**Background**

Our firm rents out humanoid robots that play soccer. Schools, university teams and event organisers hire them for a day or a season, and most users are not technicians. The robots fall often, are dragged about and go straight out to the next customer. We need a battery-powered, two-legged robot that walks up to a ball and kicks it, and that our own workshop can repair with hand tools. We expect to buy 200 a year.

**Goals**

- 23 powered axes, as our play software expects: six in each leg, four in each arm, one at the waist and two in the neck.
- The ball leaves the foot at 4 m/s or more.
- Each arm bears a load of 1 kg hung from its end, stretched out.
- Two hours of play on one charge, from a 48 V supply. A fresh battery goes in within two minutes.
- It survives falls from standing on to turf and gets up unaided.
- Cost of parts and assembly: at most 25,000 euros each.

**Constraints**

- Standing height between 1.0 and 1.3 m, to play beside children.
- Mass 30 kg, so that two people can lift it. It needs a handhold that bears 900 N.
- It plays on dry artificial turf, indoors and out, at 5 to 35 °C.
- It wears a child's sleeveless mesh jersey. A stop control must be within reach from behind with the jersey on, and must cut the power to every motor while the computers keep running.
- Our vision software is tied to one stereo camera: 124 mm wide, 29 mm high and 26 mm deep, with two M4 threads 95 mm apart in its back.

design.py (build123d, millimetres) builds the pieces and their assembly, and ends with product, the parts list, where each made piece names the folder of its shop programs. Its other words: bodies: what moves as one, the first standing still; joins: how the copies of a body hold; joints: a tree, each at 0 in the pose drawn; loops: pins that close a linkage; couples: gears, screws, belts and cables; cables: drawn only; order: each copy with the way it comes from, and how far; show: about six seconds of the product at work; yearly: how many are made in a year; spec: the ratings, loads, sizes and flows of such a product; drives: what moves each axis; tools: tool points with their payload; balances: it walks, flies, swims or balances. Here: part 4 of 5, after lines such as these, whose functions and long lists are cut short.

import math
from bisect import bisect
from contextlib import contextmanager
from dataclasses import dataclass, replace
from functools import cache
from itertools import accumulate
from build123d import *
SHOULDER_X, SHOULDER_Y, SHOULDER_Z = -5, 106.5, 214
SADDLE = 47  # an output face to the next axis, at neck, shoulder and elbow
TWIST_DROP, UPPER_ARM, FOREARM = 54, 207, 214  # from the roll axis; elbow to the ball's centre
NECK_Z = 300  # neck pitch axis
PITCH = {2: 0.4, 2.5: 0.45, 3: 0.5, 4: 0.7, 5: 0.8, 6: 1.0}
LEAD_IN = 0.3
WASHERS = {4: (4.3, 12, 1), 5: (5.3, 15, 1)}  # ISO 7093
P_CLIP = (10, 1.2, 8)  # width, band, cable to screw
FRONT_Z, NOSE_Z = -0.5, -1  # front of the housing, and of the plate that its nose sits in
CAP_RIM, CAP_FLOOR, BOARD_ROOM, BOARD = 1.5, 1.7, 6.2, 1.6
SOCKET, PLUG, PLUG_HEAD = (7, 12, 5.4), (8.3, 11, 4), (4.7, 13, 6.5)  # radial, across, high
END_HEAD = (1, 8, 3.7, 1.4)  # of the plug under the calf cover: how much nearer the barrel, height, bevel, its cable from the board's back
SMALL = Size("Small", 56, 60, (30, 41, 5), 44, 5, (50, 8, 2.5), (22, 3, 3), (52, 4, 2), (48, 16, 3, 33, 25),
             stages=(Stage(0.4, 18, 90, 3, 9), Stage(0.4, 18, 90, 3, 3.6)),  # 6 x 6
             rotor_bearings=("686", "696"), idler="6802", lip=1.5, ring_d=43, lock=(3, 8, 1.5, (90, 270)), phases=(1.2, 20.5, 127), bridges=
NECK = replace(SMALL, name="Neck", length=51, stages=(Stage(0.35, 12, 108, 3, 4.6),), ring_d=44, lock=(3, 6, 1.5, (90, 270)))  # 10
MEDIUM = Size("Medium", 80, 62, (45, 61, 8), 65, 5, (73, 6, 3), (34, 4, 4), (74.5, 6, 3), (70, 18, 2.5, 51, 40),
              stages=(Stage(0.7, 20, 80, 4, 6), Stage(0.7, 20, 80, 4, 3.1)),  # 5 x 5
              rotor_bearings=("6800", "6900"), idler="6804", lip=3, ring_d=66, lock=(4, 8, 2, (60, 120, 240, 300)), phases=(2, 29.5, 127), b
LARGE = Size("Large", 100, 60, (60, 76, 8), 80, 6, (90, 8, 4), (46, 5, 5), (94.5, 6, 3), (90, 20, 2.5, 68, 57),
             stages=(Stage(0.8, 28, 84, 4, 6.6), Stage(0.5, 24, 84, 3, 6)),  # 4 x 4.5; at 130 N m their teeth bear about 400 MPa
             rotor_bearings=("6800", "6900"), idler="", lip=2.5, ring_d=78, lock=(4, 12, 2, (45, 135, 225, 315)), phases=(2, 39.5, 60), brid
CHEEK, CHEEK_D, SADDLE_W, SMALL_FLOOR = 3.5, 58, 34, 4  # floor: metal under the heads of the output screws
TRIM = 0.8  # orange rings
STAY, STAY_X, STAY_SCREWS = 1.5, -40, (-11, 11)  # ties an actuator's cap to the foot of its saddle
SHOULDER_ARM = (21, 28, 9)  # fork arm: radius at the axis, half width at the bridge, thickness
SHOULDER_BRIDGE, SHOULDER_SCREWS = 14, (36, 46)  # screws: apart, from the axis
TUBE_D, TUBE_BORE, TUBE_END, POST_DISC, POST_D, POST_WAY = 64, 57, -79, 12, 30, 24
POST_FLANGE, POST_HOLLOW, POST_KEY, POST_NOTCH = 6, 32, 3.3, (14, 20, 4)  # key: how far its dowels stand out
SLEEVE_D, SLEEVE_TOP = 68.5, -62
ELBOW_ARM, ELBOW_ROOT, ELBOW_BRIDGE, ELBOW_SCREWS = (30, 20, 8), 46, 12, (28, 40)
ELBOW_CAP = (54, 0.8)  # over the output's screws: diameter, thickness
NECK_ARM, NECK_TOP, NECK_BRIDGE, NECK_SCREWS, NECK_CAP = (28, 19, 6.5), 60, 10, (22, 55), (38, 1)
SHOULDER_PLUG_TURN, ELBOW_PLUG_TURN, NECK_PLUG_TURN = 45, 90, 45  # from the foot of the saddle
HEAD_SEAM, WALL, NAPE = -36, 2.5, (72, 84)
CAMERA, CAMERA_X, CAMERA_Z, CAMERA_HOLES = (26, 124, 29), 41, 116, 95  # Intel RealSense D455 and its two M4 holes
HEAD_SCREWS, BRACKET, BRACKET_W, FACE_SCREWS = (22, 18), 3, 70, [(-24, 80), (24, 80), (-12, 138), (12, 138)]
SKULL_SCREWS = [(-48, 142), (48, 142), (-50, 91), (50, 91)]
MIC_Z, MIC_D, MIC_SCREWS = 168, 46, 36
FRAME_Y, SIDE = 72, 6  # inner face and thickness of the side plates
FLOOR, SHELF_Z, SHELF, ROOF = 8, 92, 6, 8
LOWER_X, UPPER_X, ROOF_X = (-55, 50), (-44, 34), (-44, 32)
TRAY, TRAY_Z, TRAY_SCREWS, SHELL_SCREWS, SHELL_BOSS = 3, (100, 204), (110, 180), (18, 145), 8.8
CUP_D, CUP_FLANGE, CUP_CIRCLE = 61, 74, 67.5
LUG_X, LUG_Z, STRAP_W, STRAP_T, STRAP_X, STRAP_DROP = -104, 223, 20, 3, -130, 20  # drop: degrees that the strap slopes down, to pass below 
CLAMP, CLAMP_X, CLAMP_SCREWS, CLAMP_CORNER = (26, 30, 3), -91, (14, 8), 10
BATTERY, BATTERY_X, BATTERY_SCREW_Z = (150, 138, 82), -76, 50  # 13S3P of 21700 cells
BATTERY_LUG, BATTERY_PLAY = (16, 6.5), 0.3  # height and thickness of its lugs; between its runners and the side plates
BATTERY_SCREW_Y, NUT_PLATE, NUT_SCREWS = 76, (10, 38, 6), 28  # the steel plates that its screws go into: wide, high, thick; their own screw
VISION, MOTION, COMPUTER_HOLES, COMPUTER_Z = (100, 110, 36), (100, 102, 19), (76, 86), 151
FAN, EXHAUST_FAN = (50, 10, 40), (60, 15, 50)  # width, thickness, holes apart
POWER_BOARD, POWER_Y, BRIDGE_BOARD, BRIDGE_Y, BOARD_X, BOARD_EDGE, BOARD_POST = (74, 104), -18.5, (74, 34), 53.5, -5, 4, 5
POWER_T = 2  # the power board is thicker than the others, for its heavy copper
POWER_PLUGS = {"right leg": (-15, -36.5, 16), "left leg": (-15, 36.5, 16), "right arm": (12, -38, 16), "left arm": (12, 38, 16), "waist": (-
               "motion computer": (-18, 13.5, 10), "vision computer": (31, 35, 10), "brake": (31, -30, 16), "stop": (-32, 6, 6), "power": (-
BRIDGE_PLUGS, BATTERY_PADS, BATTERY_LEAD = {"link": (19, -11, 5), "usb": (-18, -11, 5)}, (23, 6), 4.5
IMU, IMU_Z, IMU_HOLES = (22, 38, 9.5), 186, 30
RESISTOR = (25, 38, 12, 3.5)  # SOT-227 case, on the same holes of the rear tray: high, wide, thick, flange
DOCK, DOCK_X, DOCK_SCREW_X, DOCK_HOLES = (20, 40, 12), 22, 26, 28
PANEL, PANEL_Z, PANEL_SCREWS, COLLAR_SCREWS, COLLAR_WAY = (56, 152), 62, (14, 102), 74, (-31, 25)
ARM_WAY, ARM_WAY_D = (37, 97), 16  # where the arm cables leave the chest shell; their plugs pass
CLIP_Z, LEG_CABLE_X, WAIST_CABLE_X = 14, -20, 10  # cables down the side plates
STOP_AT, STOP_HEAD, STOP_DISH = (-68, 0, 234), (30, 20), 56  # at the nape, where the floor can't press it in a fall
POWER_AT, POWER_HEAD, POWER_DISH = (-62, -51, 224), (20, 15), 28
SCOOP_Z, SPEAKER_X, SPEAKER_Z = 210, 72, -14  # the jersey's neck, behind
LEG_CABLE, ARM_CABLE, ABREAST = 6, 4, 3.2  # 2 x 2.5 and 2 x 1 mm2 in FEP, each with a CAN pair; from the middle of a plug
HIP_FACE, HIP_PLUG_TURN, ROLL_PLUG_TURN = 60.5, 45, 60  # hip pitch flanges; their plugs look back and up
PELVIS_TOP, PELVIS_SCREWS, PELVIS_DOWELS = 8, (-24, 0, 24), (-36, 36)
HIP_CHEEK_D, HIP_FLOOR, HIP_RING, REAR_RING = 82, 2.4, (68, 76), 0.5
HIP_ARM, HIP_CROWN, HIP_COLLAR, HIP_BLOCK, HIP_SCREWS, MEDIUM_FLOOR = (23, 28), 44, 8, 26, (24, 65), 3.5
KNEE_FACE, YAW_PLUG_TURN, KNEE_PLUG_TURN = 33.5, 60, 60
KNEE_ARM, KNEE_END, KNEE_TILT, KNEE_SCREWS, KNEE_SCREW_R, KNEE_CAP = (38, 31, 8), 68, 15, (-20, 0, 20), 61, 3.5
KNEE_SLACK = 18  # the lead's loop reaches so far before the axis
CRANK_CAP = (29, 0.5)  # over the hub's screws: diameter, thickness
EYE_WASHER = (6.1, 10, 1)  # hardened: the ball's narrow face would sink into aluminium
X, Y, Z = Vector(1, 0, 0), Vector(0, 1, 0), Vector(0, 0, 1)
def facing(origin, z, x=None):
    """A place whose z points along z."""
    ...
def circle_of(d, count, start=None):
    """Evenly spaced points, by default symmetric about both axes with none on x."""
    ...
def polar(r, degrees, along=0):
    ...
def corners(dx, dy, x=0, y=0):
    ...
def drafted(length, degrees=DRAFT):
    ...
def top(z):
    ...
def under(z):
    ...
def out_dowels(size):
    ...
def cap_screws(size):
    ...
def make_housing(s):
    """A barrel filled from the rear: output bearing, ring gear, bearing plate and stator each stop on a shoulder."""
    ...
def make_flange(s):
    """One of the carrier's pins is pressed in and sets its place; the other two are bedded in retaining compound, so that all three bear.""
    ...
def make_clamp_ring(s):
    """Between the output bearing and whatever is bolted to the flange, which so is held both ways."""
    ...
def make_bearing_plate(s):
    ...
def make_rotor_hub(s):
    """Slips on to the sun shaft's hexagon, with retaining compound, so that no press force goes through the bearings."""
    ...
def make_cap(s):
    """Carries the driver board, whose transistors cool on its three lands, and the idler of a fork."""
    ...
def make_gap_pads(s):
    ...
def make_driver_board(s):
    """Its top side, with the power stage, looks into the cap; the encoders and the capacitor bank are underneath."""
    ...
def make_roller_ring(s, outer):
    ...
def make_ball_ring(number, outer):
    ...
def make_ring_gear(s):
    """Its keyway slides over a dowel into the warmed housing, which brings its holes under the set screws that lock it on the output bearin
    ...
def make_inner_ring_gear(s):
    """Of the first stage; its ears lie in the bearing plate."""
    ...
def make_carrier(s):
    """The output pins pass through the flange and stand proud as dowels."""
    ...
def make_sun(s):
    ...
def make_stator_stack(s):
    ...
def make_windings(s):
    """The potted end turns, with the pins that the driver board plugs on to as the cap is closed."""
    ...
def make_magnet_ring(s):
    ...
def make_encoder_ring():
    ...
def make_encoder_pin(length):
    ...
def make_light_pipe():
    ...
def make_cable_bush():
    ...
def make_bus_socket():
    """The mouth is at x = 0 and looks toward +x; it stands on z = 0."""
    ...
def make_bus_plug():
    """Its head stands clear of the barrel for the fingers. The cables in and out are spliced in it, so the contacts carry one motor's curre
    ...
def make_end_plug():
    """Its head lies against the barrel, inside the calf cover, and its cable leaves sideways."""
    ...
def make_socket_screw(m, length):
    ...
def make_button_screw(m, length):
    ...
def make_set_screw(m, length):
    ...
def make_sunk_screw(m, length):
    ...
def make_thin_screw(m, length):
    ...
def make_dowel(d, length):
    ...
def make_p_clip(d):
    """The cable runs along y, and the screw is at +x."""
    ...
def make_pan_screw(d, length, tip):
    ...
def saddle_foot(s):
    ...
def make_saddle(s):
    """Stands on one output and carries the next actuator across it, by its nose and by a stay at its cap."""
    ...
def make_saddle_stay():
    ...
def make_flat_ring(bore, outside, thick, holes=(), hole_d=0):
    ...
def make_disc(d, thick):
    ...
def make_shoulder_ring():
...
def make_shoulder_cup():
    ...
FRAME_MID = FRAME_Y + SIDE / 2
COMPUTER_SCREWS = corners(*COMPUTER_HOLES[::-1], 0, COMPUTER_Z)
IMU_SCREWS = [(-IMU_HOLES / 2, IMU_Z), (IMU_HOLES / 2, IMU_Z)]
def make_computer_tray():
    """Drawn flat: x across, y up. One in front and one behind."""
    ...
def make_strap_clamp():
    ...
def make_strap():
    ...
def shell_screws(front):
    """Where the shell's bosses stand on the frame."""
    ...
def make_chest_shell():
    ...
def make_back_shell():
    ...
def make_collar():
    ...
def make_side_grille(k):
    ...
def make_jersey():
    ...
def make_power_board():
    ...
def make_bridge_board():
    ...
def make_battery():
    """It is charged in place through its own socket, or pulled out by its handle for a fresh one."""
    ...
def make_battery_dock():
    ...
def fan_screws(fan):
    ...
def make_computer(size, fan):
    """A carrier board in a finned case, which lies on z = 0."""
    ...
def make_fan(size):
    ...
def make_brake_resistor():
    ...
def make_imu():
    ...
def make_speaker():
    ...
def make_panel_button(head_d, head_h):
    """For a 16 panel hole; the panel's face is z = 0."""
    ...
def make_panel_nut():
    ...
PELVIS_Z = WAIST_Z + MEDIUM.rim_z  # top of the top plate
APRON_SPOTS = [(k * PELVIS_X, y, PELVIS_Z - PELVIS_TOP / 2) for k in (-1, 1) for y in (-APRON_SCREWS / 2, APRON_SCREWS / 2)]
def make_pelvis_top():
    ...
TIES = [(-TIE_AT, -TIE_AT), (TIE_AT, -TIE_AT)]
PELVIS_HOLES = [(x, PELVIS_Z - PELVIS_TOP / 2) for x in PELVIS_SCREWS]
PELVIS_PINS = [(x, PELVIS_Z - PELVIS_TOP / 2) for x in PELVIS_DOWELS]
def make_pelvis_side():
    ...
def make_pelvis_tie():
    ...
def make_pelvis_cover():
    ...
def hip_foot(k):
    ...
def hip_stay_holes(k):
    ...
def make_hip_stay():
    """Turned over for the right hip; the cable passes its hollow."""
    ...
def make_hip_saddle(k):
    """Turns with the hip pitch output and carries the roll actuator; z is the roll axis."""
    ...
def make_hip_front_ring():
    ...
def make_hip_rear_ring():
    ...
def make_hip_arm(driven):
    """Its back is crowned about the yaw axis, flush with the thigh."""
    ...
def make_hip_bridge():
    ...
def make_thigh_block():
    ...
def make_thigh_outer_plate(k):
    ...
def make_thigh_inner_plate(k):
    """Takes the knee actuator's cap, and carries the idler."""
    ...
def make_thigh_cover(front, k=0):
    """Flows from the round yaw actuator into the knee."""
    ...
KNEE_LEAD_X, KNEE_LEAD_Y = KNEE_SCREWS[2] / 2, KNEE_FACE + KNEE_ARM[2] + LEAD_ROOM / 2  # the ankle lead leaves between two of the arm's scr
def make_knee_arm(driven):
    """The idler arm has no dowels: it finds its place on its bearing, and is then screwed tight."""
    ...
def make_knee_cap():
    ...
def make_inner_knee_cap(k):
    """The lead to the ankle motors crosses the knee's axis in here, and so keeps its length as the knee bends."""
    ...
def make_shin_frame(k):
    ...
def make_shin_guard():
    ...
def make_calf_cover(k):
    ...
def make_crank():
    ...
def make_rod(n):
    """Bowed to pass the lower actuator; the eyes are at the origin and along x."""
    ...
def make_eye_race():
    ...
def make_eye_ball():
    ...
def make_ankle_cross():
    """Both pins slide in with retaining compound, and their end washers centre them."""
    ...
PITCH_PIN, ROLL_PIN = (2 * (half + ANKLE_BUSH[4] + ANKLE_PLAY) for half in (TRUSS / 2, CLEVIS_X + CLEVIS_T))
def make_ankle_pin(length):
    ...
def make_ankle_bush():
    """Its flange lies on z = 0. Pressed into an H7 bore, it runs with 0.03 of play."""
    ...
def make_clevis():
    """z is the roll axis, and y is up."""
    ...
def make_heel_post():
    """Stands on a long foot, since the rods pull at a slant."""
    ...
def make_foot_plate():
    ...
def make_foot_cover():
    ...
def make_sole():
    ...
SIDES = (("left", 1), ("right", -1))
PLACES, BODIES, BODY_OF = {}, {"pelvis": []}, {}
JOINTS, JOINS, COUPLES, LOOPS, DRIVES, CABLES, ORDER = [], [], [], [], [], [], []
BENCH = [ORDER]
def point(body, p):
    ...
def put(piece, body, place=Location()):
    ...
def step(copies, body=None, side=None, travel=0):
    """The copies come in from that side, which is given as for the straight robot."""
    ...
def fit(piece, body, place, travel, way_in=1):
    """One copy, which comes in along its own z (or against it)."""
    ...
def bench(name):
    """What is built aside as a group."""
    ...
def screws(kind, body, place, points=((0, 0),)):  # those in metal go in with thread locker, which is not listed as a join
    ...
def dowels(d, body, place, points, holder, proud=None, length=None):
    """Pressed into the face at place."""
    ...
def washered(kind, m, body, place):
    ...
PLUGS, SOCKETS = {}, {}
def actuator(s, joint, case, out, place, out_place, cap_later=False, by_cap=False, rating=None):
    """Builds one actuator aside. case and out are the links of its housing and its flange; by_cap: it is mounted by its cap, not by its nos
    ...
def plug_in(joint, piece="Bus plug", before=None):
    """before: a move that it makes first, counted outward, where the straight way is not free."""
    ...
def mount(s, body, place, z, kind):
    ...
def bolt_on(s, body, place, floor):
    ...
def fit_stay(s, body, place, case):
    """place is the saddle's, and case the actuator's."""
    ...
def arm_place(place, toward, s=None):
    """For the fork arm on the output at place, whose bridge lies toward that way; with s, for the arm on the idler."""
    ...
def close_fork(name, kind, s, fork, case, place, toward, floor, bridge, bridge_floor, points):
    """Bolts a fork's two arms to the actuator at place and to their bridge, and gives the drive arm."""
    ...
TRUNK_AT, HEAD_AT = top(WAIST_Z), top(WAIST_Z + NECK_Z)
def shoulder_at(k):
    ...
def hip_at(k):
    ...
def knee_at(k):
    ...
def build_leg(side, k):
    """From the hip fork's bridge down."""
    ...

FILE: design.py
def build_lower_body():
    step(plate := put("Pelvis top", "pelvis"))
    step(actuator(MEDIUM, "waist", "pelvis", "trunk", TRUNK_AT, TRUNK_AT, by_cap=True), "pelvis", Z, 25)
    screws("Screw M3x12", "pelvis", under(PELVIS_Z - PELVIS_TOP + 3.2), cap_screws(MEDIUM))
    plug_in("waist", "Terminating plug")
    rolls = {}
    for side, k in SIDES:
        face = facing((0, k * HIP_FACE, 0), k * Y, -k * X)
        rolls[k] = facing(hip_at(k) + X * MEDIUM.middle, X, k * Y)
        flange = rolls[k] * hip_foot(k) * Rot(0, 0, 30)
        with bench(f"{side} pelvis side") as group:
            step(put("Pelvis side", "pelvis", face))
            step(actuator(LARGE, f"{side} hip pitch", "pelvis", f"{side} hip", facing(face.position, k * Y) * Rot(0, 0, k * HIP_PLUG_TURN), flange), "pelvis", -k * Y, 25)
            mount(LARGE, "pelvis", face * Rot(0, 0, HIP_PLUG_TURN), NOSE_Z - 2.4, "Button screw M4x10")
            plug_in(f"{side} hip pitch")
            if k > 0:
                step([put("Pelvis tie", "pelvis", face * Pos(*p, -HIP_FACE)) for p in TIES], "pelvis", -Y, 20)
                screws("Button screw M4x12", "pelvis", face * top(NOSE_Z - 2.4), TIES)
        dowels(4, "pelvis", face * top(LARGE.shoulder), PELVIS_PINS, plate)
        step(group, "pelvis", k * Y, 120)
        screws("Button screw M4x12", "pelvis", face * top(NOSE_Z - 2.4), PELVIS_HOLES + TIES * (k < 0))
    step(put("Pelvis cover", "pelvis"), "pelvis", -Z, 130)
    for p in APRON_SPOTS:
        screws("Button screw M3x8", "pelvis", facing(p, (p[0], 0, 0)) * top(WALL + drafted(PELVIS_TOP / 2 + 2)))
    for side, k in SIDES:
        hip, fork, place = f"{side} hip", f"{side} hip fork", rolls[k]
        step(put(f"{side.title()} hip saddle", hip, place), hip, k * Y, 20)
        bolt_on(LARGE, hip, place * hip_foot(k) * Rot(0, 0, 30), HIP_FLOOR)
        step(actuator(MEDIUM, f"{side} hip roll", hip, fork, place * Rot(0, 0, -k * ROLL_PLUG_TURN), arm_place(place, -Z), cap_later=True), hip, -X, 75)
        mount(MEDIUM, hip, place, NOSE_Z - 2, "Button screw M3x8")
        plug_in(f"{side} hip roll")
        rear = place * under(MEDIUM.rim_z - STAY) * Rot(0, 0, 180)
        fit("Hip stay", hip, place * top(MEDIUM.rim_z - STAY) if k > 0 else rear * top(-STAY), 20, -k)
        screws("Button screw M4x8", hip, rear, hip_stay_holes(-k))
        fit("Hip rear ring", hip, rear, 20)
        screws("Button screw M3x8", hip, rear * top(REAR_RING), cap_screws(MEDIUM))
        JOINS.append([fit("Hip front ring", hip, place * top(NOSE_Z), 10), f"{side.title()} hip saddle-1", "glue"])  # by transfer tape; it peels off the screws
        step(build_leg(side, k), fork, -Z, 40)
        close_fork(f"{side} hip", "Hip", MEDIUM, fork, hip, place, -Z, MEDIUM_FLOOR, "Button screw M5x14", 6, bridge_screws(HIP_SCREWS))


# ---------------------------------------------------------------- trunk
def side_plate(k, y):
    return TRUNK_AT * facing((0, k * y, 0), k * Y, -k * X)


def deck_dowels(name, holder):
    z, d, _, pins = DECKS[name]
    for _, k in SIDES:
        dowels(d, "trunk", side_plate(k, FRAME_Y), [(-k * x, z) for x in pins], holder)


def deck_screws(name, k):
    z, m, bolts, _ = DECKS[name]
    screws({3: "Button screw M3x12", 4: "Button screw M4x14"}[m], "trunk", side_plate(k, FRAME_Y + SIDE), [(-k * x, z) for x in bolts])


def build_trunk():
    t, at = "trunk", TRUNK_AT
    floor = fit("Trunk floor", t, at, 15)
    bolt_on(MEDIUM, t, at, MEDIUM_FLOOR)
    deck_dowels("floor", floor)
    with bench("shelf") as shelf:
        step(plate := put("Trunk shelf", t, at * top(SHELF_Z)))
        deck_dowels("shelf", plate)
        fit("Battery dock", t, at * Pos(DOCK_X, POWER_Y, SHELF_Z), 20, -1)
        screws("Screw M3x16", t, at * under(SHELF_Z - DOCK[2]), [(-x, y) for x, y in DOCK_SCREWS])
        for piece, y, size, thick in (("Power board", POWER_Y, POWER_BOARD, POWER_T), ("Bridge board", BRIDGE_Y, BRIDGE_BOARD, BOARD)):
            fit(piece, t, place := at * Pos(BOARD_X, y, SHELF_Z + SHELF + BOARD_POST), 20)
            screws("Button screw M3x8", t, place * top(thick), board_screws(size))
    yaw = at * top(NECK_Z - SADDLE)
    pitch = facing(HEAD_AT.position + Y * NECK.middle, Y, Z)
    with bench("roof") as roof:
        step(plate := put("Trunk roof", t, at * top(ROOF_Z)))
        deck_dowels("roof", plate)
        JOINS.append([fit("Cable bush", t, at * Pos(*COLLAR_WAY, ROOF_Z), 20), plate, "press"])
        step(actuator(NECK, "neck yaw", t, "neck", yaw * Rot(0, 0, -NECK_PLUG_TURN), pitch * saddle_foot(NECK)), t, -Z, 25)
        mount(NECK, t, yaw, NECK.shoulder + CHEEK, "Button screw M2.5x8")
        plug_in("neck yaw")
    for side, k in SIDES:
        face = facing(shoulder_at(k) - Y * k * SADDLE, k * Y, -Z)
        with bench(f"{side} trunk side") as group:
            step(plate := put("Trunk side", t, at * facing((0, k * FRAME_MID + SIDE / 2, 0), -Y)))
            dowels(3, t, face * top(CUP_Z), circle_of(CUP_CIRCLE, 2), plate)
            fit("Shoulder cup", t, face, 15)
            screws("Screw M3x10", t, face * top(CUP_Z + 4), circle_of(CUP_CIRCLE, 4))
            step(actuator(SMALL, f"{side} shoulder pitch", t, f"{side} shoulder", face * Rot(0, 0, 180), shoulder_roll(k) * saddle_foot(SMALL)), t, -k * Y, 75)
            mount(SMALL, t, face, SMALL.shoulder + CHEEK, "Button screw M2.5x8")
            plug_in(f"{side} shoulder pitch")
        step(group, t, k * Y, 60)
        for name, built in (("floor", None), ("shelf", shelf), ("roof", roof)):
            if built and k > 0:
                step(built, t, -Y, 20)
            deck_screws(name, k)
    for _, k in SIDES:
        fit("Battery nut plate", t, edge := at * facing((LOWER_X[0], k * FRAME_MID, BATTERY_SCREW_Z), -X, k * Y), 15)
        screws("Screw M3x12", t, edge * top(NUT_PLATE[2]), NUT_HOLES)
        outside = side_plate(k, FRAME_Y + SIDE)
        for d, x, end, (hole, _) in list(zip((LEG_CABLE, ARM_CABLE), (LEG_CABLE_X, WAIST_CABLE_X), (-X, X), CLIP_HOLES))[:1 if k > 0 else 2]:
            fit(f"P-clip {d}", t, at * facing((x, k * (FRAME_Y + SIDE), CLIP_Z), k * Y, end), 10)
            screws("Button screw M4x8", t, outside * Pos(-k * hole, CLIP_Z, 2 * P_CLIP[1]))
    for end, piece, size, fan in ((1, "Vision computer", VISION, FAN), (-1, "Motion computer", MOTION, EXHAUST_FAN)):
        place = at * facing((UPPER_X[end > 0], 0, 0), end * X, end * Y)
        middle = place * Pos(0, COMPUTER_Z, TRAY)
        with bench(piece.lower()) as group:
            step(put("Computer tray", t, place))
            fit(piece, t, middle, 15)
            screws("Button screw M3x8", t, place * under(0), COMPUTER_SCREWS)
            fit("Fan" if end > 0 else "Exhaust fan", t, middle * top(size[2]), 20)
            screws("Button screw M3x16" if end > 0 else "Button screw M3x20", t, middle * top(size[2] + fan[1]), fan_screws(fan))
            fit("Inertial unit" if end > 0 else "Brake resistor", t, place * under(0) * Pos(0, IMU_Z), 15)
            screws("Button screw M3x12" if end > 0 else "Button screw M3x6", t, place * under(-IMU[2] if end > 0 else -RESISTOR[3]), IMU_SCREWS)
        step(group, t, end * X, 40)
        screws("Button screw M3x10", t, place * top(TRAY), [(k * FRAME_MID, z) for k in (-1, 1) for z in TRAY_SCREWS])
    build_neck(pitch)
    step(put("Collar", t, at), t, X, 90)
    screws("Button screw M3x16", t, at * top(ROOF_Z + 12), [(0, k * COLLAR_SCREWS / 2) for k in (-1, 1)])
    with bench("chest") as chest:
        step(shell := put("Chest shell", t, at))
        JOINS.append([fit("Loudspeaker", t, at * facing((SPEAKER_X + 3, 0, SPEAKER_Z), X), 20, -1), shell, "glue"])
    with bench("back") as back:
        step(put("Back shell", t, at))
        for piece, spot in (("Stop button", STOP_AT), ("Power button", POWER_AT)):
            place = at * facing(spot, -X)
            fit(piece, t, place, 50)
            fit("Panel nut", t, place * under(-WALL), 30)
    for front, group in ((True, chest), (False, back)):
        end = X if front else -X
        step(group, t, end, 110)
        for n, p in enumerate(shell_screws(front)):
            screws(("Screw M3x10", "Screw M3x12")[n // 2], t, at * facing(p, end) * top(3))
    for side, k in SIDES:
        step(put(f"{side.title()} grille", t, at), t, k * Y, 35)
        screws("Screw M3x10", t, at * facing((SHOULDER_X, k * (FRAME_Y + SIDE + 4), 0), k * Y, -k * X), [(0, z) for z in PANEL_SCREWS])
    step(put("Battery", t, at), t, -X, 170)
    screws("Screw M4x12", t, at * facing((LOWER_X[0] - NUT_PLATE[2] - BATTERY_LUG[1], 0, BATTERY_SCREW_Z), -X), [(k * BATTERY_SCREW_Y, 0) for k in (-1, 1)])  # these two go in dry
    BENCH[-1].append({"put": [put("Jersey", t, at)], "in_place": "opened"})
    JOINS.extend(["Jersey-1", shell, "rests"] for shell in ("Back shell-1", "Chest shell-1"))
    step(put("Carrying strap", t, at), t, -X, 60)
    for _, k in SIDES:
        place = at * facing((CLAMP_X, k * (FRAME_Y + SIDE + STRAP_T), LUG_Z), k * Y)
        fit("Strap clamp", t, place, 8)
        screws("Button screw M3x12", t, place * top(CLAMP[2]), CLAMP_SPOTS)
    return pitch


# ---------------------------------------------------------------- arms and head
def shoulder_roll(k):
    return facing(shoulder_at(k) + X * SMALL.middle, X, k * Y)

def build_arm(side, k):
    shoulder, fork, upper, fore = (f"{side} {link}" for link in ("shoulder", "shoulder fork", "upper arm", "forearm"))
    roll, bridge = shoulder_roll(k), Pos(shoulder_at(k) - Z * TWIST_DROP)
    centre = shoulder_at(k) - Z * UPPER_ARM
    elbow, twist = facing(centre + Y * k * SMALL.middle, k * Y, -Z), bridge * Rot(0, 0, k * 90)
    with bench(fore) as forearm:
        step(tube := put("Forearm", fore, Pos(centre)))
        JOINS.append([fit("Fist", fore, Pos(centre) * top(-FOREARM), 65, -1), tube, "glue"])
        root = Pos(centre) * top(-ELBOW_ROOT) * Rot(0, 0, k * 90)
        JOINS.append([block := fit("Elbow bridge", fore, root, 25), tube, "glue"])
        dowels(4, fore, root * ELBOW_PINS[0], ELBOW_PINS[1], block)
    stem = twist * Rot(0, 0, -90)
    with bench(f"{side} elbow post") as keyed:
        step(post := put("Elbow post", upper, stem))
        dowels(3, upper, stem * under(POST_END), out_dowels(SMALL), post)
        for place in post_keys():
            dowels(4, upper, stem * place, [(0, 0)], post, POST_KEY)
    with bench(f"{side} arm") as arm:
        step(put("Arm tube", upper, twist))
        step(actuator(SMALL, f"{side} arm twist", upper, fork, twist, bridge), upper, -Z, 85)
        mount(SMALL, upper, twist, SMALL.shoulder + CHEEK, "Button screw M2.5x8")
        plug_in(f"{side} arm twist", "Angled bus plug")
        block = fit("Shoulder bridge", fork, bridge, 15)
        bolt_on(SMALL, fork, bridge, SMALL_FLOOR)
        dowels(4, fork, bridge * SHOULDER_PINS[0], SHOULDER_PINS[1], block)
        step(keyed, upper, -Z, 20)
        for place in post_screws(TUBE_D / 2 - LEAD_IN):
            screws("Sunk screw M4x10", upper, stem * place)
        fit("Arm sleeve", upper, bridge, 55, -1)
        for place in sleeve_screws(SLEEVE_D / 2 - 0.5):
            screws("Button screw M3x8", upper, bridge * place)
        step(put("Arm saddle", upper, elbow), upper, -Z, 30)
        bolt_on(SMALL, upper, elbow * saddle_foot(SMALL), SMALL_FLOOR)
        step(actuator(SMALL, f"{side} elbow", upper, fore, case := elbow * Rot(0, 0, -k * ELBOW_PLUG_TURN), arm_place(elbow, -Z), cap_later=True), upper, -k * Y, 70)
        mount(SMALL, upper, elbow, SMALL.shoulder + CHEEK, "Button screw M2.5x8")
        fit_stay(SMALL, upper, elbow, case)
        plug_in(f"{side} elbow", "Terminating plug")
        step(forearm, fore, -Z, 30)
        driven = close_fork(f"{side} elbow", "Elbow", SMALL, fore, upper, elbow, -Z, SMALL_FLOOR, "Screw M4x12", ELBOW_ARM[2] - 4.2, bridge_screws(ELBOW_SCREWS))
        JOINS.append([fit("Elbow cap", fore, elbow * top(ELBOW_ARM[2]), 8), driven, "glue"])
    step(put("Arm saddle", shoulder, roll), shoulder, k * Y, 20)
    bolt_on(SMALL, shoulder, roll * saddle_foot(SMALL), SMALL_FLOOR)
    step(actuator(SMALL, f"{side} shoulder roll", shoulder, fork, case := roll * Rot(0, 0, -k * SHOULDER_PLUG_TURN), arm_place(roll, -Z), cap_later=True), shoulder, -X, 70)
    fit("Shoulder ring", shoulder, roll * top(SMALL.shoulder + CHEEK), 12)
    mount(SMALL, shoulder, roll, SMALL.shoulder + CHEEK + TRIM, "Button screw M2.5x8")
    fit_stay(SMALL, shoulder, roll, case)
    plug_in(f"{side} shoulder roll")
    step(arm, fork, k * Y, 80)
    close_fork(f"{side} shoulder", "Shoulder", SMALL, fork, shoulder, roll, -Z, SMALL_FLOOR, "Screw M4x12", SHOULDER_ARM[2] - 4.2, bridge_screws(SHOULDER_SCREWS))


def build_neck(pitch):
    step(put("Neck saddle", "neck", pitch), "neck", Z, 20)
    bolt_on(SMALL, "neck", pitch * saddle_foot(NECK), SMALL_FLOOR)
    step(actuator(NECK, "neck pitch", "neck", "head", case := pitch * Rot(0, 0, NECK_PLUG_TURN), arm_place(pitch, Z), cap_later=True), "neck", -Y, 60)
    mount(NECK, "neck", pitch, NECK.shoulder + CHEEK, "Button screw M2.5x8")
    fit_stay(NECK, "neck", pitch, case)
    plug_in("neck pitch", "Terminating plug", before=-X * 70)


def build_head(pitch):
    h, at = "head", HEAD_AT
    with bench("head frame") as frame:
        step(bridge := put("Head bridge", h, at * top(NECK_TOP - NECK_BRIDGE) * Rot(0, 0, 90)))
        fit("Camera bracket", h, at, 15)
        screws("Button screw M3x8", h, at * top(NECK_TOP + BRACKET), corners(*HEAD_SCREWS))
        JOINS.append([fit("Cable bush", h, at * top(NECK_TOP + BRACKET), 20), bridge, "press"])
        step([put("Depth camera", h, at), put("Depth camera glass", h, at)], h, X, 20)
        for k in (-1, 1):
            washered("Button screw M4x8", 4, h, at * facing((CAMERA_X - BRACKET, k * CAMERA_HOLES / 2, CAMERA_Z), -X))
    step(frame, h, Z, 20)
    close_fork("neck", "Neck", NECK, h, "neck", pitch, Z, NECK_ARM[2] - NECK_CAP[1] - 3.2, "Screw M3x10", NECK_ARM[2] - 3.2, bridge_screws(NECK_SCREWS))
    fit("Neck cap", h, pitch * top(NECK_ARM[2] - NECK_CAP[1]), 8)
    screws("Button screw M3x6", h, pitch * top(NECK_ARM[2]))
    with bench("face") as face:
        step(shell := put("Face shell", h, at))
        fit("Microphone array", h, at * top(MIC_Z), 20, -1)
        screws("Tapping screw 2.9x9.5", h, at * under(MIC_Z - 2.5), [(0, k * MIC_SCREWS / 2) for k in (-1, 1)])
        step(visor := put("Visor", h, at), h, X, 45)
        JOINS.append([visor, shell, "glue"])
        JOINS.extend([fit(piece, h, at * ear_place(k), 10), shell, "glue"] for k in (-1, 1) for piece in ("Ear", "Ear ring"))
    step(face, h, X, 125)
    for p in FACE_SCREWS:
        screws("Tapping screw 2.9x9.5", h, at * facing((CAMERA_X - BRACKET, *p), -X))
    step(put("Skull shell", h, at), h, -X, 30)
    for p in SKULL_SCREWS:
        screws("Tapping screw 2.9x9.5", h, at * facing((HEAD_SEAM - 2, *p), -X))


build_lower_body()
neck_pitch = build_trunk()
for side, k in SIDES:
    build_arm(side, k)
build_head(neck_pitch)


# ================================================================ cables: each runs through corner points, which are rounded
def cable(d, *stops, finish="black rubber", crown=None):
    """A stop is a link and a point of the straight robot. crown: a stop that is no corner, but the top of a free loop."""
    spots = [Vector(point(body, p)) for body, p in stops]
    runs = [b - a for a, b in zip(spots, spots[1:])]
    needs = [0, *(math.tan(math.radians(a.get_angle(b)) / 2) + 1e-6 for a, b in zip(runs, runs[1:])), 0]
    radii = [run.length / (a + b + 1e-6) for run, a, b in zip(runs, needs, needs[1:])]
    marks = [(stops[0][0], spots[0], runs[0])]
    for n in range(1, len(runs)):
        if stops[n] is crown:
            marks.append((stops[n][0], spots[n], runs[n - 1] + runs[n]))
            continue
        cut = needs[n] * min(radii[n - 1], radii[n], d * (3.5 if stops[n][0] == "trunk" else 10))
        marks += [(stops[n][0], spots[n] + run.normalized() * cut * sign, run) for sign, run in ((-1, runs[n - 1]), (1, runs[n]))]
    marks.append((stops[-1][0], spots[-1], runs[-1]))
    marks = [mark for mark, following in zip(marks, marks[1:]) if (following[1] - mark[1]).length > 1.5] + marks[-1:]
    CABLES.append({"d": d, "finish": finish, "through": [[body, [round(v, 2) for v in p], [round(v, 3) for v in run.normalized()]] for body, p, run in marks]})


def lead(joint, across=0, out=14):
    """The first two stops of a cable that leaves an actuator's plug."""
    body, place, s = PLUGS[joint]
    return [(body, (place * Pos(-s.socket_r - PLUG[0] - PLUG_HEAD[0] - r, across, s.plug_z)).position) for r in (0, out)]


def into(joint, across=0, out=14):
    return lead(joint, across, out)[::-1]


def angled(joint, k, out):
    """The same for an angled plug, which it leaves along the barrel: k = 1 toward the output."""
    body, place, s = PLUGS[joint]
    return [(body, (place * Pos(-s.socket_r - PLUG[0] - PLUG_HEAD[0] / 2, 0, s.plug_z + k * (PLUG_HEAD[2] / 2 + r))).position) for r in (0, out)]


def sideways(joint, k, out):
    """The last two stops of a cable that comes to an end plug."""
    body, place, s = PLUGS[joint]
    return [(body, (place * Pos(END_HEAD[0] - s.socket_r - PLUG[0] - PLUG_HEAD[0] / 2, k * (PLUG_HEAD[1] / 2 + r), s.board_back + END_HEAD[3])).position) for r in (out, 0)]


def along(body, origin, k, *points):
    """Stops on one link, from that origin; k = -1 mirrors them to the right."""
    return [(body, Vector(origin) + Vector(x, k * y, z)) for x, y, z in points]


def under_cap(r, degrees, aside=0):
    """A point in the plane of the inner knee cap's hollow, from the knee."""
    x, z = polar(r, degrees, aside)
    return x, -KNEE_LEAD_Y, z


def in_trunk(*points, k=1):
    return along("trunk", TRUNK_AT.position, k, *points)


def riser(plugs, name, to_z):
    """From a socket of the power or the bridge board straight up."""
    x, y, high = plugs[name]
    middle, thick = (POWER_Y, POWER_T) if plugs is POWER_PLUGS else (BRIDGE_Y, BOARD)
    at = (BOARD_X + x, middle + y)
    return in_trunk((*at, SHELF_Z + SHELF + BOARD_POST + thick + high), (*at, to_z))


def port(front, y, z, out=22):
    """A socket in a computer's base, in the window of its tray."""
    x = UPPER_X[front] + (TRAY if front else -TRAY)
    return in_trunk((x - (out if front else -out), y, z), (x, y, z))


# Each loop is long enough for its joint's whole range. The ties that hold the cables beside their plugs are not drawn
for side, k in SIDES:
    hip, fork, thigh, shin = (f"{side} {link}" for link in ("hip", "hip fork", "thigh", "shin"))
    clipped = FRAME_Y + SIDE + P_CLIP[1] + LEG_CABLE / 2
    cable(LEG_CABLE, *riser(POWER_PLUGS, f"{side} leg", 161), *in_trunk((LEG_CABLE_X, 100, 158), (LEG_CABLE_X, clipped, 59), (LEG_CABLE_X, clipped, -24), (-62, 64, -19), (-80, 18, -24), k=k),
          *along("pelvis", (0, 0, 0), k, (-50, 12, 85), (-50, 3, 61)), *into(f"{side} hip pitch", -k * ABREAST, 3))
    cable(LEG_CABLE, *lead(f"{side} hip pitch", k * ABREAST, 9), *along("pelvis", (0, 0, 0), k, (-50, 18, 77), (-84, 51, 77), (-52, 79, 78)), *along(hip, (0, 0, 0), k, (16, 73, 70), (-18, 64, 52)),
          *into(f"{side} hip roll", k * ABREAST, 6))
    cable(LEG_CABLE, *lead(f"{side} hip roll", -k * ABREAST, 19), *along(hip, hip_at(k), k, (-66, -37, 54), (-52, -32, -4)), *along(fork, hip_at(k), k, (-44, -20, -87)),
          *along(thigh, hip_at(k), k, (-73, -28, -93), (-82, -46, -137)), *into(f"{side} hip yaw", k * ABREAST, 18))
    cable(LEG_CABLE, *lead(f"{side} hip yaw", -k * ABREAST, 22), *along(thigh, knee_at(k), k, (-53, -52, 67)), *into(f"{side} knee", -k * ABREAST, 13))
    entry = along(thigh, knee_at(k), k, *(under_cap(r, 180 - KNEE_PLUG_TURN, ABREAST) for r in (67.5, 48)))
    loop, *channel = along(shin, knee_at(k), k, under_cap(KNEE_SLACK, 0), *(under_cap(r, KNEE_TILT - 90, KNEE_LEAD_X) for r in (50, KNEE_END + 10)))
    cable(ARM_CABLE, *lead(f"{side} knee", k * ABREAST, 12.5), *entry, loop, *channel, *along(shin, knee_at(k), k, (41, -23, -117)), *into(f"{side} outer crank", k * ABREAST, 19), crown=loop)
    cable(ARM_CABLE, *lead(f"{side} outer crank", -k * ABREAST, 30), *along(shin, knee_at(k), k, (15, 22, -136), (13, 21.5, -154), (11.3, 20.7, -169), (3, 20.7, -181.5)),
          *sideways(f"{side} inner crank", -k, 4))  # round the barrel, behind the long rod

    shoulder, fork, upper = (f"{side} {link}" for link in ("shoulder", "shoulder fork", "upper arm"))
    cable(ARM_CABLE, *riser(POWER_PLUGS, f"{side} arm", 140), *into(f"{side} shoulder pitch", k * ABREAST, 20))
    cable(ARM_CABLE, *lead(f"{side} shoulder pitch", -k * ABREAST, 20), *in_trunk((12, 90, 160), (ARM_WAY[0] + 3, 92, 185), (*ARM_WAY, 228), (*ARM_WAY, 250), (66, 114, 282), k=k),
          *along(shoulder, shoulder_at(k), k, (46, 4, 46), (-18, -2, 50), (-24, -44, 60)), *into(f"{side} shoulder roll", -k * ABREAST, 13))
    cable(ARM_CABLE, *lead(f"{side} shoulder roll", k * ABREAST, 13), *along(shoulder, shoulder_at(k), k, (-48, -34, 33)), *along(fork, shoulder_at(k), k, (-43, -12, -40), (-82, -8, -41)),
          *along(upper, shoulder_at(k), k, (-78, -8, -70), (-30, -22, -69), (-6, -37, -71)), *angled(f"{side} arm twist", 1, 14)[::-1])
    cable(ARM_CABLE, *angled(f"{side} arm twist", -1, 5), *along(upper, shoulder_at(k), k, (0, -POST_WAY, -125), (0, -POST_WAY, -155), (-44, -25, -160), (-46, -24, -184)), *into(f"{side} elbow"))

clipped = -FRAME_Y - SIDE - P_CLIP[1] - ARM_CABLE / 2
cable(ARM_CABLE, *lead("waist", 0, 12), *along("pelvis", (0, 0, 0), 1, (-58, 0, 90), (-57, -6, 112)), *in_trunk((-62, -40, -8), (-26, -68, -9), (WAIST_CABLE_X, clipped, -14),
      (WAIST_CABLE_X, clipped, 80), (WAIST_CABLE_X - 4, -88, 140), (-8, -52, 150)), *riser(POWER_PLUGS, "waist", 150)[::-1])
cable(ARM_CABLE, *riser(POWER_PLUGS, "neck", 156), *into("neck yaw", ABREAST, 20))
cable(ARM_CABLE, *lead("neck yaw", -ABREAST, 20), *in_trunk((COLLAR_WAY[0], COLLAR_WAY[1] - 3, 244), (COLLAR_WAY[0], COLLAR_WAY[1] - 3, 280), (-49, 13, 277), (-60, -21, 277)), *into("neck pitch", 0, 13))
for d, start, y, way_in, socket in ((3.5, [(CAMERA_X, 30, CAMERA_Z - 11), (6, 16, CAMERA_Z - 11)], 2, (2, 3), (10, 162)), (2.5, [(0, 0, MIC_Z - 5.5), (0, 0, 100)], -2.5, (-3, 3), (20, 162))):
    cable(d, *along("head", HEAD_AT.position, 1, *start, (0, y, 75), (0, y, 38)), *along("neck", HEAD_AT.position, 1, (-32, y - 14, 32 - y), (-48 + y, y - 4, 6 - y), (-38 + y, 28 - 2 * y, -y)),
          *in_trunk((COLLAR_WAY[0] + way_in[0], COLLAR_WAY[1] + way_in[1], 272), (COLLAR_WAY[0] + way_in[0], COLLAR_WAY[1] + way_in[1], 236), (-12, 35 - y, 222), (-4, 33 - y, 180)), *port(True, *socket))
for k, finish in ((1, "red rubber"), (-1, "black rubber")):
    x, y = BOARD_X + BATTERY_PADS[0], POWER_Y + k * BATTERY_PADS[1]
    cable(5.5, *in_trunk((x, y, SHELF_Z), (x, y, SHELF_Z + SHELF + BOARD_POST)), finish=finish)
cable(3.5, *riser(POWER_PLUGS, "vision computer", 134), *port(True, -24, 134, 16))
cable(3.5, *riser(POWER_PLUGS, "motion computer", 134), port(False, POWER_Y + POWER_PLUGS["motion computer"][1], 134)[1])
cable(3, *riser(POWER_PLUGS, "link", 124), *riser(BRIDGE_PLUGS, "link", 124)[::-1])
cable(3, *riser(BRIDGE_PLUGS, "usb", 140), port(False, 23, 140)[1])
cable(4, port(True, -13.5, 146)[1], port(False, -13.5, 146)[1])
cable(2.5, *in_trunk((UPPER_X[1] - 5, 0, IMU_Z - IMU[0] / 2), (UPPER_X[1] - 5, 0, 158)), *port(False, 0, 158))
cable(3, *in_trunk(Vector(STOP_AT) + X * 24, Vector(STOP_AT) + Vector(34, -10, -4), (-38, -28, 204), (-41, -23, 165)), *riser(POWER_PLUGS, "stop", 125)[::-1])
cable(2.5, *in_trunk(Vector(POWER_AT) + X * 24, Vector(POWER_AT) + Vector(31, 8, -3), (-37, -33, 190), (-37, -30, 160)), *riser(POWER_PLUGS, "power", 140)[::-1])
cable(4, *in_trunk((UPPER_X[0] + RESISTOR[2], 0, IMU_Z), (-8, -4, IMU_Z), (18, -40, 165)), *riser(POWER_PLUGS, "brake", 145)[::-1])
cable(3, *in_trunk((SPEAKER_X - 2.5, 0, SPEAKER_Z), (55, 0, SPEAKER_Z), (30, 82, SPEAKER_Z), (14, 82, 130), (14, 26, 130)), *port(True, 26, 130, 10))
for front, size, fan in ((True, VISION, FAN), (False, MOTION, EXHAUST_FAN)):
    x, out = UPPER_X[front] + (TRAY + size[2]) * (1 if front else -1), (1 if front else -1)
    cable(1.5, *in_trunk((x + 5 * out, 20, COMPUTER_Z - fan[0] / 2), (x + 5 * out, 20, COMPUTER_Z - 42), (x, 20, COMPUTER_Z - 42)))


def copies(piece, shape):
    return [place * shape for place in PLACES[piece]]


if __name__ == "__main__":
    assembly = Compound(children=[
        *copies("Pelvis top", make_pelvis_top()),  # Pelvis top
        *copies("Medium driver board", make_driver_board(MEDIUM)),  # Medium driver board
        *copies("Bus socket", make_bus_socket()),  # Bus socket
        *copies("Medium cap", make_cap(MEDIUM)),  # Medium cap
        *copies("Medium gap pads", make_gap_pads(MEDIUM)),  # Medium gap pads
        *copies("Medium housing", make_housing(MEDIUM)),  # Medium housing
        *copies("Medium output bearing outer ring", make_roller_ring(MEDIUM, True)),  # Medium output bearing outer ring
        *copies("Medium output bearing inner ring", make_roller_ring(MEDIUM, False)),  # Medium output bearing inner ring
        *copies("Medium flange", make_flange(MEDIUM)),  # Medium flange
        *copies("Medium ring gear", make_ring_gear(MEDIUM)),  # Medium ring gear
        *copies("Medium planet carrier", make_carrier(MEDIUM)),  # Medium planet carrier
        *copies("Medium sun gear", make_sun(MEDIUM)),  # Medium sun gear
        *copies("Medium clamp ring", make_clamp_ring(MEDIUM)),  # Medium clamp ring
        *copies("Medium bearing plate", make_bearing_plate(MEDIUM)),  # Medium bearing plate
        *copies("Bearing 6800 outer ring", make_ball_ring("6800", True)),  # Bearing 6800 outer ring
        *copies("Bearing 6800 inner ring", make_ball_ring("6800", False)),  # Bearing 6800 inner ring
        *copies("Bearing 6900 outer ring", make_ball_ring("6900", True)),  # Bearing 6900 outer ring
        *copies("Bearing 6900 inner ring", make_ball_ring("6900", False)),  # Bearing 6900 inner ring
        *copies("Medium rotor hub", make_rotor_hub(MEDIUM)),  # Medium rotor hub
        *copies("Medium stator", make_stator_stack(MEDIUM)),  # Medium stator
        *copies("Medium windings", make_windings(MEDIUM)),  # Medium windings
        *copies("Medium magnet ring", make_magnet_ring(MEDIUM)),  # Medium magnet ring
        *copies("Encoder ring", make_encoder_ring()),  # Encoder ring
        *copies("Encoder pin", make_encoder_pin(45)),  # Encoder pin
        *copies("Light pipe", make_light_pipe()),  # Light pipe
        *copies("Bus plug", make_bus_plug()),  # Bus plug
        *copies("Angled bus plug", make_bus_plug()),  # Angled bus plug
        *copies("Terminating plug", make_bus_plug()),  # Terminating plug
        *copies("Pelvis side", make_pelvis_side()),  # Pelvis side
        *copies("Large driver board", make_driver_board(LARGE)),  # Large driver board
        *copies("Large cap", make_cap(LARGE)),  # Large cap
        *copies("Large gap pads", make_gap_pads(LARGE)),  # Large gap pads
        *copies("Large housing", make_housing(LARGE)),  # Large housing
        *copies("Large output bearing outer ring", make_roller_ring(LARGE, True)),  # Large output bearing outer ring
        *copies("Large output bearing inner ring", make_roller_ring(LARGE, False)),  # Large output bearing inner ring
        *copies("Large flange", make_flange(LARGE)),  # Large flange
        *copies("Large ring gear", make_ring_gear(LARGE)),  # Large ring gear
        *copies("Large inner ring gear", make_inner_ring_gear(LARGE)),  # Large inner ring gear
        *copies("Large planet carrier", make_carrier(LARGE)),  # Large planet carrier
        *copies("Large sun gear", make_sun(LARGE)),  # Large sun gear
        *copies("Large clamp ring", make_clamp_ring(LARGE)),  # Large clamp ring
        *copies("Large bearing plate", make_bearing_plate(LARGE)),  # Large bearing plate
        *copies("Large rotor hub", make_rotor_hub(LARGE)),  # Large rotor hub
        *copies("Large stator", make_stator_stack(LARGE)),  # Large stator
        *copies("Large windings", make_windings(LARGE)),  # Large windings
        *copies("Large magnet ring", make_magnet_ring(LARGE)),  # Large magnet ring
        *copies("Pelvis tie", make_pelvis_tie()),  # Pelvis tie
        *copies("Dowel 4x12", make_dowel(4, 12)),  # Dowel 4x12
        *copies("Dowel 4x10", make_dowel(4, 10)),  # Dowel 4x10
        *copies("Dowel 4x8", make_dowel(4, 8)),  # Dowel 4x8
        *copies("Dowel 3x6", make_dowel(3, 6)),  # Dowel 3x6
        *copies("Dowel 2x5", make_dowel(2, 5)),  # Dowel 2x5
        *copies("Pelvis cover", make_pelvis_cover()),  # Pelvis cover
        *copies("Left hip saddle", make_hip_saddle(1)),  # Left hip saddle
        *copies("Hip stay", make_hip_stay()),  # Hip stay
        *copies("Hip rear ring", make_hip_rear_ring()),  # Hip rear ring
        *copies("Hip front ring", make_hip_front_ring()),  # Hip front ring
        *copies("Foot plate", make_foot_plate()),  # Foot plate
        *copies("Foot cover", make_foot_cover()),  # Foot cover
        *copies("Heel post", make_heel_post()),  # Heel post
        *copies("Left shin frame", make_shin_frame(1)),  # Left shin frame
        *copies("Small driver board", make_driver_board(SMALL)),  # Small driver board
        *copies("Small cap", make_cap(SMALL)),  # Small cap
        *copies("Small gap pads", make_gap_pads(SMALL)),  # Small gap pads
        *copies("Small housing", make_housing(SMALL)),  # Small housing
        *copies("Small output bearing outer ring", make_roller_ring(SMALL, True)),  # Small output bearing outer ring
        *copies("Small output bearing inner ring", make_roller_ring(SMALL, False)),  # Small output bearing inner ring
        *copies("Small flange", make_flange(SMALL)),  # Small flange
        *copies("Small ring gear", make_ring_gear(SMALL)),  # Small ring gear
        *copies("Small planet carrier", make_carrier(SMALL)),  # Small planet carrier
        *copies("Small sun gear", make_sun(SMALL)),  # Small sun gear
        *copies("Small clamp ring", make_clamp_ring(SMALL)),  # Small clamp ring
        *copies("Small bearing plate", make_bearing_plate(SMALL)),  # Small bearing plate
        *copies("Bearing 686 outer ring", make_ball_ring("686", True)),  # Bearing 686 outer ring
        *copies("Bearing 686 inner ring", make_ball_ring("686", False)),  # Bearing 686 inner ring
        *copies("Bearing 696 outer ring", make_ball_ring("696", True)),  # Bearing 696 outer ring
        *copies("Bearing 696 inner ring", make_ball_ring("696", False)),  # Bearing 696 inner ring
        *copies("Small rotor hub", make_rotor_hub(SMALL)),  # Small rotor hub
        *copies("Small stator", make_stator_stack(SMALL)),  # Small stator
        *copies("Small windings", make_windings(SMALL)),  # Small windings
        *copies("Small magnet ring", make_magnet_ring(SMALL)),  # Small magnet ring
        *copies("End plug", make_end_plug()),  # End plug
        *copies("Ankle bush", make_ankle_bush()),  # Ankle bush
        *copies("Ankle cross", make_ankle_cross()),  # Ankle cross
        *copies("Ankle pitch pin", make_ankle_pin(PITCH_PIN)),  # Ankle pitch pin
        *copies("Washer M5", make_flat_ring(*WASHERS[5])),  # Washer M5
        *copies("Foot clevis", make_clevis()),  # Foot clevis
        *copies("Ankle roll pin", make_ankle_pin(ROLL_PIN)),  # Ankle roll pin
        *copies("Sole", make_sole()),  # Sole
        *copies("Long rod", make_rod(0)),  # Long rod
        *copies("Spherical eye race", make_eye_race()),  # Spherical eye race
        *copies("Spherical eye ball", make_eye_ball()),  # Spherical eye ball
        *copies("Eye washer", make_flat_ring(*EYE_WASHER)),  # Eye washer
        *copies("Ankle crank", make_crank()),  # Ankle crank
        *copies("Crank cap", make_disc(*CRANK_CAP)),  # Crank cap
        *copies("Short rod", make_rod(1)),  # Short rod
        *copies("Left calf cover", make_calf_cover(1)),  # Left calf cover
        *copies("Shin guard", make_shin_guard()),  # Shin guard
        *copies("Left outer thigh plate", make_thigh_outer_plate(1)),  # Left outer thigh plate
        *copies("Left inner thigh plate", make_thigh_inner_plate(1)),  # Left inner thigh plate
        *copies("Thigh block", make_thigh_block()),  # Thigh block
        *copies("Thigh front cover", make_thigh_cover(True)),  # Thigh front cover
        *copies("Left thigh rear cover", make_thigh_cover(False, 1)),  # Left thigh rear cover
        *copies("Hip bridge", make_hip_bridge()),  # Hip bridge
        *copies("Knee drive arm", make_knee_arm(True)),  # Knee drive arm
        *copies("Knee idler arm", make_knee_arm(False)),  # Knee idler arm
        *copies("Bearing 6804 outer ring", make_ball_ring("6804", True)),  # Bearing 6804 outer ring
        *copies("Bearing 6804 inner ring", make_ball_ring("6804", False)),  # Bearing 6804 inner ring
        *copies("Knee cap", make_knee_cap()),  # Knee cap
        *copies("Left inner knee cap", make_inner_knee_cap(1)),  # Left inner knee cap
        *copies("Right inner knee cap", make_inner_knee_cap(-1)),  # Right inner knee cap
        *copies("Hip drive arm", make_hip_arm(True)),  # Hip drive arm
        *copies("Hip idler arm", make_hip_arm(False)),  # Hip idler arm
        *copies("Right hip saddle", make_hip_saddle(-1)),  # Right hip saddle
        *copies("Right shin frame", make_shin_frame(-1)),  # Right shin frame
        *copies("Right calf cover", make_calf_cover(-1)),  # Right calf cover
        *copies("Right outer thigh plate", make_thigh_outer_plate(-1)),  # Right outer thigh plate
        *copies("Right inner thigh plate", make_thigh_inner_plate(-1)),  # Right inner thigh plate
        *copies("Right thigh rear cover", make_thigh_cover(False, -1)),  # Right thigh rear cover
        *copies("Trunk floor", make_trunk_floor()),  # Trunk floor
        *copies("Trunk shelf", make_trunk_shelf()),  # Trunk shelf
        *copies("Battery dock", make_battery_dock()),  # Battery dock
        *copies("Power board", make_power_board()),  # Power board
        *copies("Bridge board", make_bridge_board()),  # Bridge board
        *copies("Trunk roof", make_trunk_roof()),  # Trunk roof
        *copies("Cable bush", make_cable_bush()),  # Cable bush
        *copies("Neck housing", make_housing(NECK)),  # Neck housing
        *copies("Neck ring gear", make_ring_gear(NECK)),  # Neck ring gear
        *copies("Neck planet carrier", make_carrier(NECK)),  # Neck planet carrier
        *copies("Neck sun gear", make_sun(NECK)),  # Neck sun gear
        *copies("Short encoder pin", make_encoder_pin(36)),  # Short encoder pin
        *copies("Trunk side", make_trunk_side()),  # Trunk side
        *copies("Shoulder cup", make_shoulder_cup()),  # Shoulder cup
        *copies("P-clip 6", make_p_clip(LEG_CABLE)),  # P-clip 6
        *copies("P-clip 4", make_p_clip(ARM_CABLE)),  # P-clip 4
        *copies("Computer tray", make_computer_tray()),  # Computer tray
        *copies("Vision computer", make_computer(VISION, FAN)),  # Vision computer
        *copies("Fan", make_fan(FAN)),  # Fan
        *copies("Exhaust fan", make_fan(EXHAUST_FAN)),  # Exhaust fan
        *copies("Brake resistor", make_brake_resistor()),  # Brake resistor
        *copies("Inertial unit", make_imu()),  # Inertial unit
        *copies("Motion computer", make_computer(MOTION, EXHAUST_FAN)),  # Motion computer
        *copies("Neck saddle", make_saddle(NECK)),  # Neck saddle
        *copies("Saddle stay", make_saddle_stay()),  # Saddle stay
        *copies("Collar", make_collar()),  # Collar
        *copies("Chest shell", make_chest_shell()),  # Chest shell
        *copies("Loudspeaker", make_speaker()),  # Loudspeaker
        *copies("Back shell", make_back_shell()),  # Back shell
        *copies("Stop button", make_panel_button(*STOP_HEAD)),  # Stop button
        *copies("Panel nut", make_panel_nut()),  # Panel nut
        *copies("Power button", make_panel_button(*POWER_HEAD)),  # Power button
        *copies("Left grille", make_side_grille(1)),  # Left grille
        *copies("Right grille", make_side_grille(-1)),  # Right grille
        *copies("Battery", make_battery()),  # Battery
        *copies("Battery nut plate", make_nut_plate()),  # Battery nut plate
        *copies("Jersey", make_jersey()),  # Jersey
        *copies("Carrying strap", make_strap()),  # Carrying strap
        *copies("Strap clamp", make_strap_clamp()),  # Strap clamp
        *copies("Forearm", make_forearm()),  # Forearm
        *copies("Fist", make_fist()),  # Fist
        *copies("Elbow bridge", make_elbow_bridge()),  # Elbow bridge
        *copies("Arm tube", make_arm_tube()),  # Arm tube
        *copies("Shoulder bridge", make_shoulder_bridge()),  # Shoulder bridge
        *copies("Elbow post", make_elbow_post()),  # Elbow post
        *copies("Dowel 3x8", make_dowel(3, 8)),  # Dowel 3x8
        *copies("Arm sleeve", make_arm_sleeve()),  # Arm sleeve

        *copies("Arm saddle", make_saddle(SMALL)),  # Arm saddle
        *copies("Elbow drive arm", make_elbow_arm(True)),  # Elbow drive arm
        *copies("Elbow cap", make_disc(*ELBOW_CAP)),  # Elbow cap
        *copies("Elbow idler arm", make_elbow_arm(False)),  # Elbow idler arm
        *copies("Bearing 6802 outer ring", make_ball_ring("6802", True)),  # Bearing 6802 outer ring
        *copies("Bearing 6802 inner ring", make_ball_ring("6802", False)),  # Bearing 6802 inner ring
        *copies("Shoulder ring", make_shoulder_ring()),  # Shoulder ring
        *copies("Shoulder drive arm", make_shoulder_arm(True)),  # Shoulder drive arm
        *copies("Shoulder idler arm", make_shoulder_arm(False)),  # Shoulder idler arm
        *copies("Head bridge", make_head_bridge()),  # Head bridge
        *copies("Camera bracket", make_camera_bracket()),  # Camera bracket
        *copies("Depth camera", make_camera()),  # Depth camera
        *copies("Depth camera glass", make_camera_glass()),  # Depth camera glass
        *copies("Washer M4", make_flat_ring(*WASHERS[4])),  # Washer M4
        *copies("Neck drive arm", make_neck_arm(True)),  # Neck drive arm
        *copies("Neck idler arm", make_neck_arm(False)),  # Neck idler arm
        *copies("Neck cap", make_neck_cap()),  # Neck cap
        *copies("Face shell", make_face_shell()),  # Face shell
        *copies("Microphone array", make_microphones()),  # Microphone array
        *copies("Visor", make_visor()),  # Visor
        *copies("Ear", make_ear()),  # Ear
        *copies("Ear ring", make_ear_ring()),  # Ear ring
        *copies("Skull shell", make_skull_shell()),  # Skull shell
        *copies("Thin screw M2x5", make_thin_screw(2, 5)),  # Thin screw M2x5
        *copies("Set screw M4x8", make_set_screw(4, 8)),  # Set screw M4x8
        *copies("Set screw M3x6", make_set_screw(3, 6)),  # Set screw M3x6
        *copies("Screw M3x12", make_socket_screw(3, 12)),  # Screw M3x12
        *copies("Set screw M4x12", make_set_screw(4, 12)),  # Set screw M4x12
        *copies("Screw M3x8", make_socket_screw(3, 8)),  # Screw M3x8
        *copies("Button screw M4x10", make_button_screw(4, 10)),  # Button screw M4x10
        *copies("Button screw M4x12", make_button_screw(4, 12)),  # Button screw M4x12
        *copies("Button screw M3x8", make_button_screw(3, 8)),  # Button screw M3x8
        *copies("Button screw M5x12", make_button_screw(5, 12)),  # Button screw M5x12
        *copies("Button screw M4x8", make_button_screw(4, 8)),  # Button screw M4x8
        *copies("Tapping screw 2.9x13", make_pan_screw(2.9, 13, 2.3)),  # Tapping screw 2.9x13
        *copies("Set screw M3x8", make_set_screw(3, 8)),  # Set screw M3x8
        *copies("Screw M2x6", make_socket_screw(2, 6)),  # Screw M2x6
        *copies("Button screw M2.5x8", make_button_screw(2.5, 8)),  # Button screw M2.5x8
        *copies("Button screw M5x8", make_button_screw(5, 8)),  # Button screw M5x8
        *copies("Button screw M6x20", make_button_screw(6, 20)),  # Button screw M6x20
        *copies("Button screw M6x25", make_button_screw(6, 25)),  # Button screw M6x25
        *copies("Screw M3x10", make_socket_screw(3, 10)),  # Screw M3x10
        *copies("Screw M3x16", make_socket_screw(3, 16)),  # Screw M3x16
        *copies("Button screw M5x14", make_button_screw(5, 14)),  # Button screw M5x14
        *copies("Button screw M3x12", make_button_screw(3, 12)),  # Button screw M3x12
        *copies("Screw M4x12", make_socket_screw(4, 12)),  # Screw M4x12
        *copies("Button screw M3x6", make_button_screw(3, 6)),  # Button screw M3x6
        *copies("Button screw M4x14", make_button_screw(4, 14)),  # Button screw M4x14
        *copies("Button screw M3x16", make_button_screw(3, 16)),  # Button screw M3x16
        *copies("Button screw M3x20", make_button_screw(3, 20)),  # Button screw M3x20
        *copies("Sunk screw M4x10", make_sunk_screw(4, 10)),  # Sunk screw M4x10
        *copies("Button screw M3x10", make_button_screw(3, 10)),  # Button screw M3x10
        *copies("Pan screw M2x6", make_pan_screw(2, 6, 0.25)),  # Pan screw M2x6
        *copies("Tapping screw 2.9x9.5", make_pan_screw(2.9, 9.5, 2.3)),  # Tapping screw 2.9x9.5
    ])

# ================================================================ the product
AL6061, AL7075, AL5052, NYLON, BLEND = "aluminium 6061-T6", "aluminium 7075-T6", "aluminium 5052-H32", "PA12", "PC-ABS"
BLACK, GLOSS, BARE, ORANGE = "#232123 anodised", "#111113 anodised", "aluminium", "#d9541e anodised"
COVER, SHOE, PALE, SILVER, GUNMETAL = "#272426 paint", "#333032 paint", "#a4a6a2 paint", "#cfcfd3 paint", "#5d5b61 paint"


def made(piece, material, finish):
    return piece, {"folder": piece.lower().replace(" ", "_"), "material": material, "finish": finish}


def bought(name, material, finish, grams, **more):
    return {"bought": name, "material": material, "finish": finish, "grams": grams, **more}


def female(m, points, z, depth):
    return [{"male": False, "d": m, "pitch": PITCH[m], "from": [x, y, z], "to": [x, y, z + depth]} for x, y in points]


def computer(name, size, fan, grams):
    return bought(name, "aluminium", "#303236 paint", grams, threads=female(3, corners(*COMPUTER_HOLES[::-1]), 0, 7) + female(3, fan_screws(fan), size[2], -7.5))


PIECES = dict([
    made("Small housing", AL6061, GLOSS),
    made("Small flange", AL7075, BLACK),
    made("Small bearing plate", AL6061, BARE),
    made("Small rotor hub", AL7075, BARE),
    made("Small cap", AL6061, BLACK),
    made("Small clamp ring", AL6061, BLACK),
    made("Small driver board", "FR4", "green"),
    made("Neck housing", AL6061, GLOSS),
    made("Medium housing", AL6061, GLOSS),
    made("Medium flange", AL7075, BLACK),
    made("Medium bearing plate", AL6061, BARE),
    made("Medium rotor hub", AL7075, BARE),
    made("Medium cap", AL6061, BLACK),
    made("Medium clamp ring", AL6061, BLACK),
    made("Medium driver board", "FR4", "green"),
    made("Large housing", AL6061, GLOSS),
    made("Large flange", AL7075, BLACK),
    made("Large bearing plate", AL6061, BARE),
    made("Large rotor hub", AL7075, BARE),
    made("Large cap", AL6061, BLACK),
    made("Large clamp ring", AL6061, BLACK),
    made("Large driver board", "FR4", "green"),
    made("Pelvis top", AL7075, BLACK),
    made("Pelvis side", AL7075, BLACK),
    made("Pelvis cover", BLEND, PALE),
    made("Left hip saddle", AL7075, BLACK),
    made("Right hip saddle", AL7075, BLACK),
    made("Hip front ring", AL5052, ORANGE),
    made("Hip rear ring", AL5052, ORANGE),
    made("Hip drive arm", AL7075, BLACK),
    made("Hip idler arm", AL7075, BLACK),
    made("Hip bridge", AL7075, BLACK),
    made("Thigh block", AL7075, BLACK),
    made("Left outer thigh plate", AL7075, BLACK),
    made("Right outer thigh plate", AL7075, BLACK),
    made("Left inner thigh plate", AL7075, BLACK),
    made("Right inner thigh plate", AL7075, BLACK),
    made("Thigh front cover", NYLON, COVER),
    made("Left thigh rear cover", NYLON, COVER),
    made("Right thigh rear cover", NYLON, COVER),
    made("Knee drive arm", AL7075, BLACK),
    made("Knee idler arm", AL7075, BLACK),
    made("Knee cap", BLEND, COVER),
    made("Left inner knee cap", NYLON, COVER),
    made("Right inner knee cap", NYLON, COVER),
    made("Left shin frame", AL7075, BLACK),
    made("Right shin frame", AL7075, BLACK),
    made("Shin guard", BLEND, COVER),
    made("Left calf cover", NYLON, COVER),
    made("Right calf cover", NYLON, COVER),
    made("Ankle crank", AL7075, BLACK),
    made("Crank cap", AL5052, BLACK),
    made("Long rod", AL7075, ORANGE),
    made("Short rod", AL7075, ORANGE),
    made("Ankle cross", "alloy steel 42CrMo4", "blackened steel"),
    made("Ankle pitch pin", "hardened shaft steel", "ground steel"),
    made("Ankle roll pin", "hardened shaft steel", "ground steel"),
    made("Foot clevis", AL7075, BLACK),
    made("Heel post", AL7075, BLACK),
    made("Foot plate", AL6061, BLACK),
    made("Foot cover", BLEND, SHOE),
    made("Sole", "rubber NR", "black rubber"),
    made("Trunk floor", AL6061, BLACK),
    made("Trunk shelf", AL6061, BARE),
    made("Trunk roof", AL6061, BLACK),
    made("Trunk side", AL6061, BARE),
    made("Battery nut plate", "stainless steel 304", "steel"),
    made("Shoulder cup", AL6061, BLACK),
    made("Computer tray", AL5052, BARE),
    made("Power board", "FR4", "green"),
    made("Bridge board", "FR4", "green"),
    made("Chest shell", BLEND, SILVER),
    made("Back shell", BLEND, SILVER),
    made("Collar", NYLON, COVER),
    made("Left grille", NYLON, COVER),
    made("Right grille", NYLON, COVER),
    made("Strap clamp", AL5052, BARE),
    made("Arm saddle", AL7075, BLACK),
    made("Shoulder ring", AL5052, ORANGE),
    made("Shoulder drive arm", AL6061, BLACK),
    made("Shoulder idler arm", AL6061, BLACK),
    made("Shoulder bridge", AL6061, BLACK),
    made("Arm tube", AL6061, BLACK),
    made("Elbow post", AL6061, BLACK),
    made("Arm sleeve", NYLON, COVER),
    made("Elbow drive arm", AL6061, BLACK),
    made("Elbow cap", AL5052, BLACK),
    made("Elbow idler arm", AL6061, BLACK),
    made("Elbow bridge", AL6061, BLACK),
    made("Forearm", BLEND, COVER),
